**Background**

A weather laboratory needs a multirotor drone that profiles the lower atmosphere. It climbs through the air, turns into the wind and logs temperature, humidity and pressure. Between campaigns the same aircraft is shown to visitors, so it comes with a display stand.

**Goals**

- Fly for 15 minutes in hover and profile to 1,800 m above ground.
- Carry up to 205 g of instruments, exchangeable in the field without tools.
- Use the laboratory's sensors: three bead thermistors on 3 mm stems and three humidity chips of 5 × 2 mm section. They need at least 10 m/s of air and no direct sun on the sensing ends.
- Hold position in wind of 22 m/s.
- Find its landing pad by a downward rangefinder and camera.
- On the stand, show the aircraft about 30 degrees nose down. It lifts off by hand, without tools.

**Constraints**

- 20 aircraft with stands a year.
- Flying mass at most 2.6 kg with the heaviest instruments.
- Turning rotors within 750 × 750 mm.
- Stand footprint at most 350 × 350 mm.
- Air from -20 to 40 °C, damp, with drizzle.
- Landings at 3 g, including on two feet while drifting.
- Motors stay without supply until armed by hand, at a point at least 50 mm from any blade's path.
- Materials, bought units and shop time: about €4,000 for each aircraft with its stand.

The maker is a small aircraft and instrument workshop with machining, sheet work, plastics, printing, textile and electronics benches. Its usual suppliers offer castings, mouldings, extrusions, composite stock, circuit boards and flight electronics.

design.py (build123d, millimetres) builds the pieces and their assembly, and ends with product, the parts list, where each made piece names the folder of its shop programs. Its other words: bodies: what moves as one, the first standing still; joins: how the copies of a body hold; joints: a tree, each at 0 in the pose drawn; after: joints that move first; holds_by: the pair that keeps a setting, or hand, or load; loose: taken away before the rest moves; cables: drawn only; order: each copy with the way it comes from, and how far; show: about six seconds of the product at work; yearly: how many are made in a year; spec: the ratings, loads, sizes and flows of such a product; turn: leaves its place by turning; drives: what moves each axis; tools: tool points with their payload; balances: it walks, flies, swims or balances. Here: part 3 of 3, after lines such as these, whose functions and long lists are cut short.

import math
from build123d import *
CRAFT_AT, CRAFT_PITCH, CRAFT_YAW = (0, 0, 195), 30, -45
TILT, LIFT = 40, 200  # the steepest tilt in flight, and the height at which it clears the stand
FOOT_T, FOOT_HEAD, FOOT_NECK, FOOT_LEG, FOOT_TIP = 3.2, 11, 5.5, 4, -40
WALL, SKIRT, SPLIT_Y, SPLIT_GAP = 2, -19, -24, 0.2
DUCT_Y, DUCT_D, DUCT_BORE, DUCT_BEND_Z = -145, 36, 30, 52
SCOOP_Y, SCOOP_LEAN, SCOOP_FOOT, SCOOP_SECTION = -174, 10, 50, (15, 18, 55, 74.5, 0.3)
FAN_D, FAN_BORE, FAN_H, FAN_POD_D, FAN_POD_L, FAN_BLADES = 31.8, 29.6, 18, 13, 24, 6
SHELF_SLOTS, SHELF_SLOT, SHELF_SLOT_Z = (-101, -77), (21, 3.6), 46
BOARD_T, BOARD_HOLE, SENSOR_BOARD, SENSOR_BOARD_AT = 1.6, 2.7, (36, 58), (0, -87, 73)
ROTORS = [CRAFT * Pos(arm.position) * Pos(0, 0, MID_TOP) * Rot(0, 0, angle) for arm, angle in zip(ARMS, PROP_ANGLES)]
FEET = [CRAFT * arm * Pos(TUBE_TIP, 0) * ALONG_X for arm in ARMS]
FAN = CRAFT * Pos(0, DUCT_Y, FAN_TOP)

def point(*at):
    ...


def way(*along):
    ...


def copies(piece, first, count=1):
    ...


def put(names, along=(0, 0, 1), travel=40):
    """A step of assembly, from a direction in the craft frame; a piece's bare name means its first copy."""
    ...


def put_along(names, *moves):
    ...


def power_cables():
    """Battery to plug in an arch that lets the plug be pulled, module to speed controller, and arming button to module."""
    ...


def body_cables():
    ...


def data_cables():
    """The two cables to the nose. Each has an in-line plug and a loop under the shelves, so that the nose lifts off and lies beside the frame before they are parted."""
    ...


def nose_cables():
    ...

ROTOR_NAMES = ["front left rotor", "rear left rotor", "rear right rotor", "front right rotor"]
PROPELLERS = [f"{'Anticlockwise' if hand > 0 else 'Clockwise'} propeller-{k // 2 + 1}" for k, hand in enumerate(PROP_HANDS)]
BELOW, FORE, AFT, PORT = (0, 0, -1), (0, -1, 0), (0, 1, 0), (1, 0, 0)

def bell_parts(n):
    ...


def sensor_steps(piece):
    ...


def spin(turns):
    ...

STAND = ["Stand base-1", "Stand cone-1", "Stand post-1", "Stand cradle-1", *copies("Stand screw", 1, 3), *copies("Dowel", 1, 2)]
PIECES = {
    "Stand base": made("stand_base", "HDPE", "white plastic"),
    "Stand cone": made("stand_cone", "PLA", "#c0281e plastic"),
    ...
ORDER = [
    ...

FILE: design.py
    put(copies("Clamp screw", 9, 8), travel=60), put(copies("Cap screw", 1, 8)), put(copies("Mount screw", 3, 2)),
    put("Telemetry radio", BELOW), put("Camera mount", BELOW), put(copies("Camera spacer", 1, 4), BELOW), put("Landing camera", BELOW),
    put(copies("Camera screw", 1, 4), BELOW, 50), put(copies("Lock nut", 5, 4)),
    put("Control receiver"), put("Bus board pad"), put("Bus board"),
    put(copies("Long standoff", 1, 4)),
    {"group": "deck", "steps": [{"put": ["Deck-1"]}, put(["Short standoff-5"]), put(["Standoff screw-5"], BELOW), put("Battery pad", BELOW), put("Satellite receiver pad"), put("Satellite receiver")]},
    put("@deck"), put(copies("Standoff screw", 6, 4)),
    {"group": "rear", "steps": [{"put": ["Rear shell-1"]}, put(copies("Insert", 1, 4), BELOW), put("Arming button", AFT), put("Button nut", FORE, 30)]},
    put("@rear", travel=130), put(copies("Shell screw", 1, 4), BELOW), put("Roof screw"),
    put(["Antenna elbow-1", "Elbow whip-1"], AFT), put(["Antenna plug-1", "Straight whip-1"], AFT),
    put(PROPELLERS), put(copies("Propeller cap", 1, 4)), put(copies("Propeller screw", 1, 8)),
    # The arming button stays out, and the rotors dead, until the nose and the band are on
    put("Flight battery", FORE, 240), put("Battery plug"),
    {"group": "nose", "steps": [
        {"put": ["Nose shell-1"]}, put(["Fan housing-1", "Fan rotor-1"], BELOW),
        put_along(["Sensor board-1"], (0, 0, -10), (0, 110, 0)), put(copies("Board screw", 1, 4), BELOW, 100),
        *(put_along([name], (-1, 0, 0), (0, 0, -110)) for name in copies("Thermistor converter", 1, 3)), put_along(["Fan driver-1"], (-1, 0, 0), (0, 0, -100)),
        put_along(["Nose battery pad-1"], (1, 0, 0), (0, 0, -100)), put_along(["Nose battery-1"], (1, 0, 0), (0, 0, -100)),
        # The probes go in last, so that each comes out again with all else in place
        *sensor_steps("Thermistor"), *sensor_steps("Humidity sensor"), put("Nose plug", BELOW, 100)]},
    put(["Bus cable plug-1", "Fan cable plug-1"]), put("@nose", travel=130), put("Band", travel=130),
    {"group": "stand", "steps": [
        {"put": ["Stand base-1"]}, {"put": ["Stand cone-1"], "from": [0, 0, 1], "travel": 20}, {"put": copies("Stand screw", 1, 3), "from": [0, 0, -1], "travel": 40},
        {"put": ["Stand post-1"], "from": [0, 0, 1], "travel": 60}, {"put": ["Stand cradle-1"], "from": [0, 0, 1], "travel": 30}, put(copies("Dowel", 1, 2))]},
    put("@stand", BELOW, 60),  # it is the craft that is set on the stand
]

# Every copy that is neither the stand's nor a rotor's flies with the frame
TURNING = {
    **{name: [*bell_parts(k + 1), PROPELLERS[k], f"Propeller cap-{k + 1}", *copies("Propeller screw", 2 * k + 1, 2)] for k, name in enumerate(ROTOR_NAMES)},
    "fan": ["Fan rotor-1"],
}
PUT = [name for step in ORDER for inner in step.get("steps", [step]) for name in inner["put"] if name[0] != "@"]
AIRFRAME = [name for name in PUT if name not in STAND and not any(name in body for body in TURNING.values())]

product = {
    "name": "2 weather-profiling quadcopter on its display stand",
    "yearly": 20,
    "pieces": PIECES,
    "bodies": {"stand": STAND, "craft": AIRFRAME, **TURNING},
    "joins": [
        # Epoxy
        ["Stand post-1", "Stand cone-1", "glue"], ["Stand cradle-1", "Stand post-1", "glue"],
        *([name, "Stand cradle-1", "glue"] for name in copies("Dowel", 1, 2)),
        # All sixteen clamps grip their tubes; those whose screws also pass a plate hold by these screws and aren't listed
        *([f"Clamp cap-{2 * n}", f"Arm tube-{n}", "clamp"] for n in range(1, 5)),
        # The knurled inserts are melted in with a hot iron
        *([name, "Rear shell-1", "press"] for name in copies("Insert", 1, 4)),
        *([name, "Battery tray-1", "press"] for name in copies("Insert", 5, 4)),
        # The plug holds by its sprung contacts and is pulled by hand
        ["Battery plug-1", "Power module-1", "press"],
        # These hold by hook and loop on self-adhesive strips, and peel off by hand
        ["Band-1", "Rear shell-1", "glue"], ["Band-1", "Nose shell-1", "glue"], ["Nose battery-1", "Nose battery pad-1", "glue"],
        # The strap is stuck to the tray's stop, and closes over the battery by hook and loop
        ["Battery strap-1", "Battery tray-1", "glue"], ["Battery strap-1", "Flight battery-1", "tie"],
        # Double-sided tape
        *([name, other, "glue"] for name in copies("Autopilot pad", 1, 2) for other in ("Bottom plate-1", "Autopilot-1")),
        ["Bus board pad-1", "Middle plate-1", "glue"], ["Bus board-1", "Bus board pad-1", "glue"],
        ["Satellite receiver pad-1", "Deck-1", "glue"], ["Satellite receiver-1", "Satellite receiver pad-1", "glue"],
        ["Battery pad-1", "Deck-1", "glue"], ["Rangefinder-1", "Rangefinder mount-1", "glue"],
        *([f"{name}-1", "Middle plate-1", "glue"] for name in ("Control receiver", "Telemetry radio")),
        *([name, "Nose shell-1", "glue"] for name in ("Fan driver-1", "Nose battery pad-1", *copies("Thermistor converter", 1, 3))),
        # Neutral silicone, which also seals the duct and peels for a change
        *([name, "Nose shell-1", "glue"] for name in ("Fan housing-1", *copies("Thermistor", 1, 3), *copies("Humidity sensor", 1, 3))),
        # Cyanoacrylate
        *([name, f"Arm tube-{k // 2 + 1}", "glue"] for k, name in enumerate(copies("Tube liner", 1, 8))),
    ],
    "joints": [
        # No joint ties the craft to its stand: it lies on the cradle, and in free flight the rotors' thrust alone sets its pitch and roll,
        # to 40 degrees each way, and its yaw, without limit. Only the lift-off and the pitch are listed
        {"name": "flight", "type": "turn-slide", "on": "stand", "moves": "craft", "at": point(0, 0, 0), "axis": way(0, 0, 1), "about": way(1, 0, 0),
         "range": {"slide": [0, LIFT], "turn": [-TILT - CRAFT_PITCH, TILT - CRAFT_PITCH]}, "after": {"flight.slide": LIFT}, "loose": True, "holds_by": "load"},
        *({"name": name, "type": "hinge", "on": "craft", "moves": name, "at": list(place.position), "axis": way(0, 0, 1)} for name, place in zip(ROTOR_NAMES, ROTORS)),
        {"name": "fan", "type": "hinge", "on": "craft", "moves": "fan", "at": list(FAN.position), "axis": way(0, 0, 1)},
    ],
    # Rotors: 0.0136 N m/A, 25 A rated and 34 A at 500 W; 700 rpm/V at 14.8 V. Full thrust, 12 N each, takes 0.2 N m and 15 A.
    # Fan: clockwise from above at 30,000 rpm, it draws about 5 l/s against 350 Pa; the wall in the duct leaves the air 400 mm2, so that it passes the sensors at a mean of 12.5 m/s.
    "drives": [
        *({"joint": name, "by": [f"Motor stator-{k + 1}", f"Motor magnets-{k + 1}"], "rated": 0.34, "peak": 0.46, "speed": 62000} for k, name in enumerate(ROTOR_NAMES)),
        {"joint": "fan", "by": ["Fan housing-1", "Fan rotor-1"], "rated": 0.002, "peak": 0.003, "speed": 180000},
    ],
    "tools": [{"on": "Nose shell-1", "at": point(0, SENSOR_BOARD_AT[1], SHELF_SLOT_Z), "payload_kg": 0.205}],
    "balances": True,
    # Rails:
    #   14.8 V, 18 A in hover, 60 A at full thrust, 100 A with all motors at their rating and 136 A at their peak: flight battery (147 A) > EC5 plug
    #     (120 A steady, 150 A peak) > power module (200 A shunt, 150 A main switch) > speed controller, all in 10 AWG (140 A). Pulling the plug cuts everything.
    #   5 V, 3 A: power module, ahead of its switch > autopilot (six cores, with the voltage and current signals), which feeds all that plugs into it.
    #   7.4 V, 1.15 A: nose battery > XT30 plug > sensor board (fuse, transistor against reversal) > fan driver. Four flights of 0.25 h take 1.15 of its 1.5 Ah.
    #   3.3 V, 50 mA: the sensor board's regulator > barometer, bus switch, battery monitor, humidity sensors, thermistor converters.
    # Loads and signals:
    #   Four motors: a 35 A channel each of the speed controller, three leads down the arm tube; commanded by the autopilot's motor cable.
    #   Fan: three leads from the fan driver, which the autopilot commands by the orange nose cable.
    #   Arming button: two leads to the power module's main switch. With the button out, the speed controller has no supply, whatever the autopilot does.
    #     With it in, the autopilot keeps the rotors locked until the pilot frees them by radio, and locks them again after landing.
    #   Satellite receiver, telemetry radio, control receiver, landing camera: a cable each to the autopilot.
    #   I2C: autopilot (with the pull-ups) > bus board > rangefinder, and by the black nose cable > the sensor board's bus switch (0x70), which is open when the nose is dead.
    #     Each of its three branches has one humidity sensor (0x28) and one converter (0x48) > thermistor; the first also the barometer (0x77) and the nose battery's monitor (0x4D).
    "cables": power_cables() + body_cables() + data_cables() + nose_cables(),
    "order": ORDER,
    "show": [
        {"move": spin(2), "seconds": 0.8},
        {"move": {**spin(6), "flight.slide": LIFT}, "seconds": 1.2, "steady": True},
        {"move": {**spin(10), "flight.turn": -CRAFT_PITCH, "fan": -1800}, "seconds": 1.2, "steady": True},
        {"move": {**spin(12), "fan": -3600}, "seconds": 0.6, "steady": True},
        {"move": {**spin(16), "flight.turn": 0, "fan": -5400}, "seconds": 1.2, "steady": True},
        {"move": {**spin(20), "flight.slide": 0}, "seconds": 1.2, "steady": True},
        {"move": spin(21), "seconds": 0.5},
    ],
    "spec": {
        "grams": 2250 + 1150,  # the craft's flying mass, and an estimate for the stand
        "volts": 14.8,
        "watts": 270,  # in hover
        "run_hours": 0.25,
        "flows": [{"of": "air", "in": point(0, SCOOP_Y + 4, DUCT_BEND_Z + 8), "out": point(FAN_BORE / 3, DUCT_Y, SKIRT + 2)}],
        # The four arms are alike and bear the same
        "loads": [
            {"on": "Motor base-1", "newtons": 12, "way": way(0, 0, 1)},  # full thrust
            {"on": "Foot-2", "newtons": 17, "way": way(0, 0, 1)},  # a landing at 3 g
            {"on": "Foot-1", "newtons": 39, "way": way(-0.5, 0.14, 0.85), "at": list((FEET[0] * Pos(0, FOOT_TIP, FOOT_T / 2)).position)},  # the same on two feet, drifting
        ],
    },
}
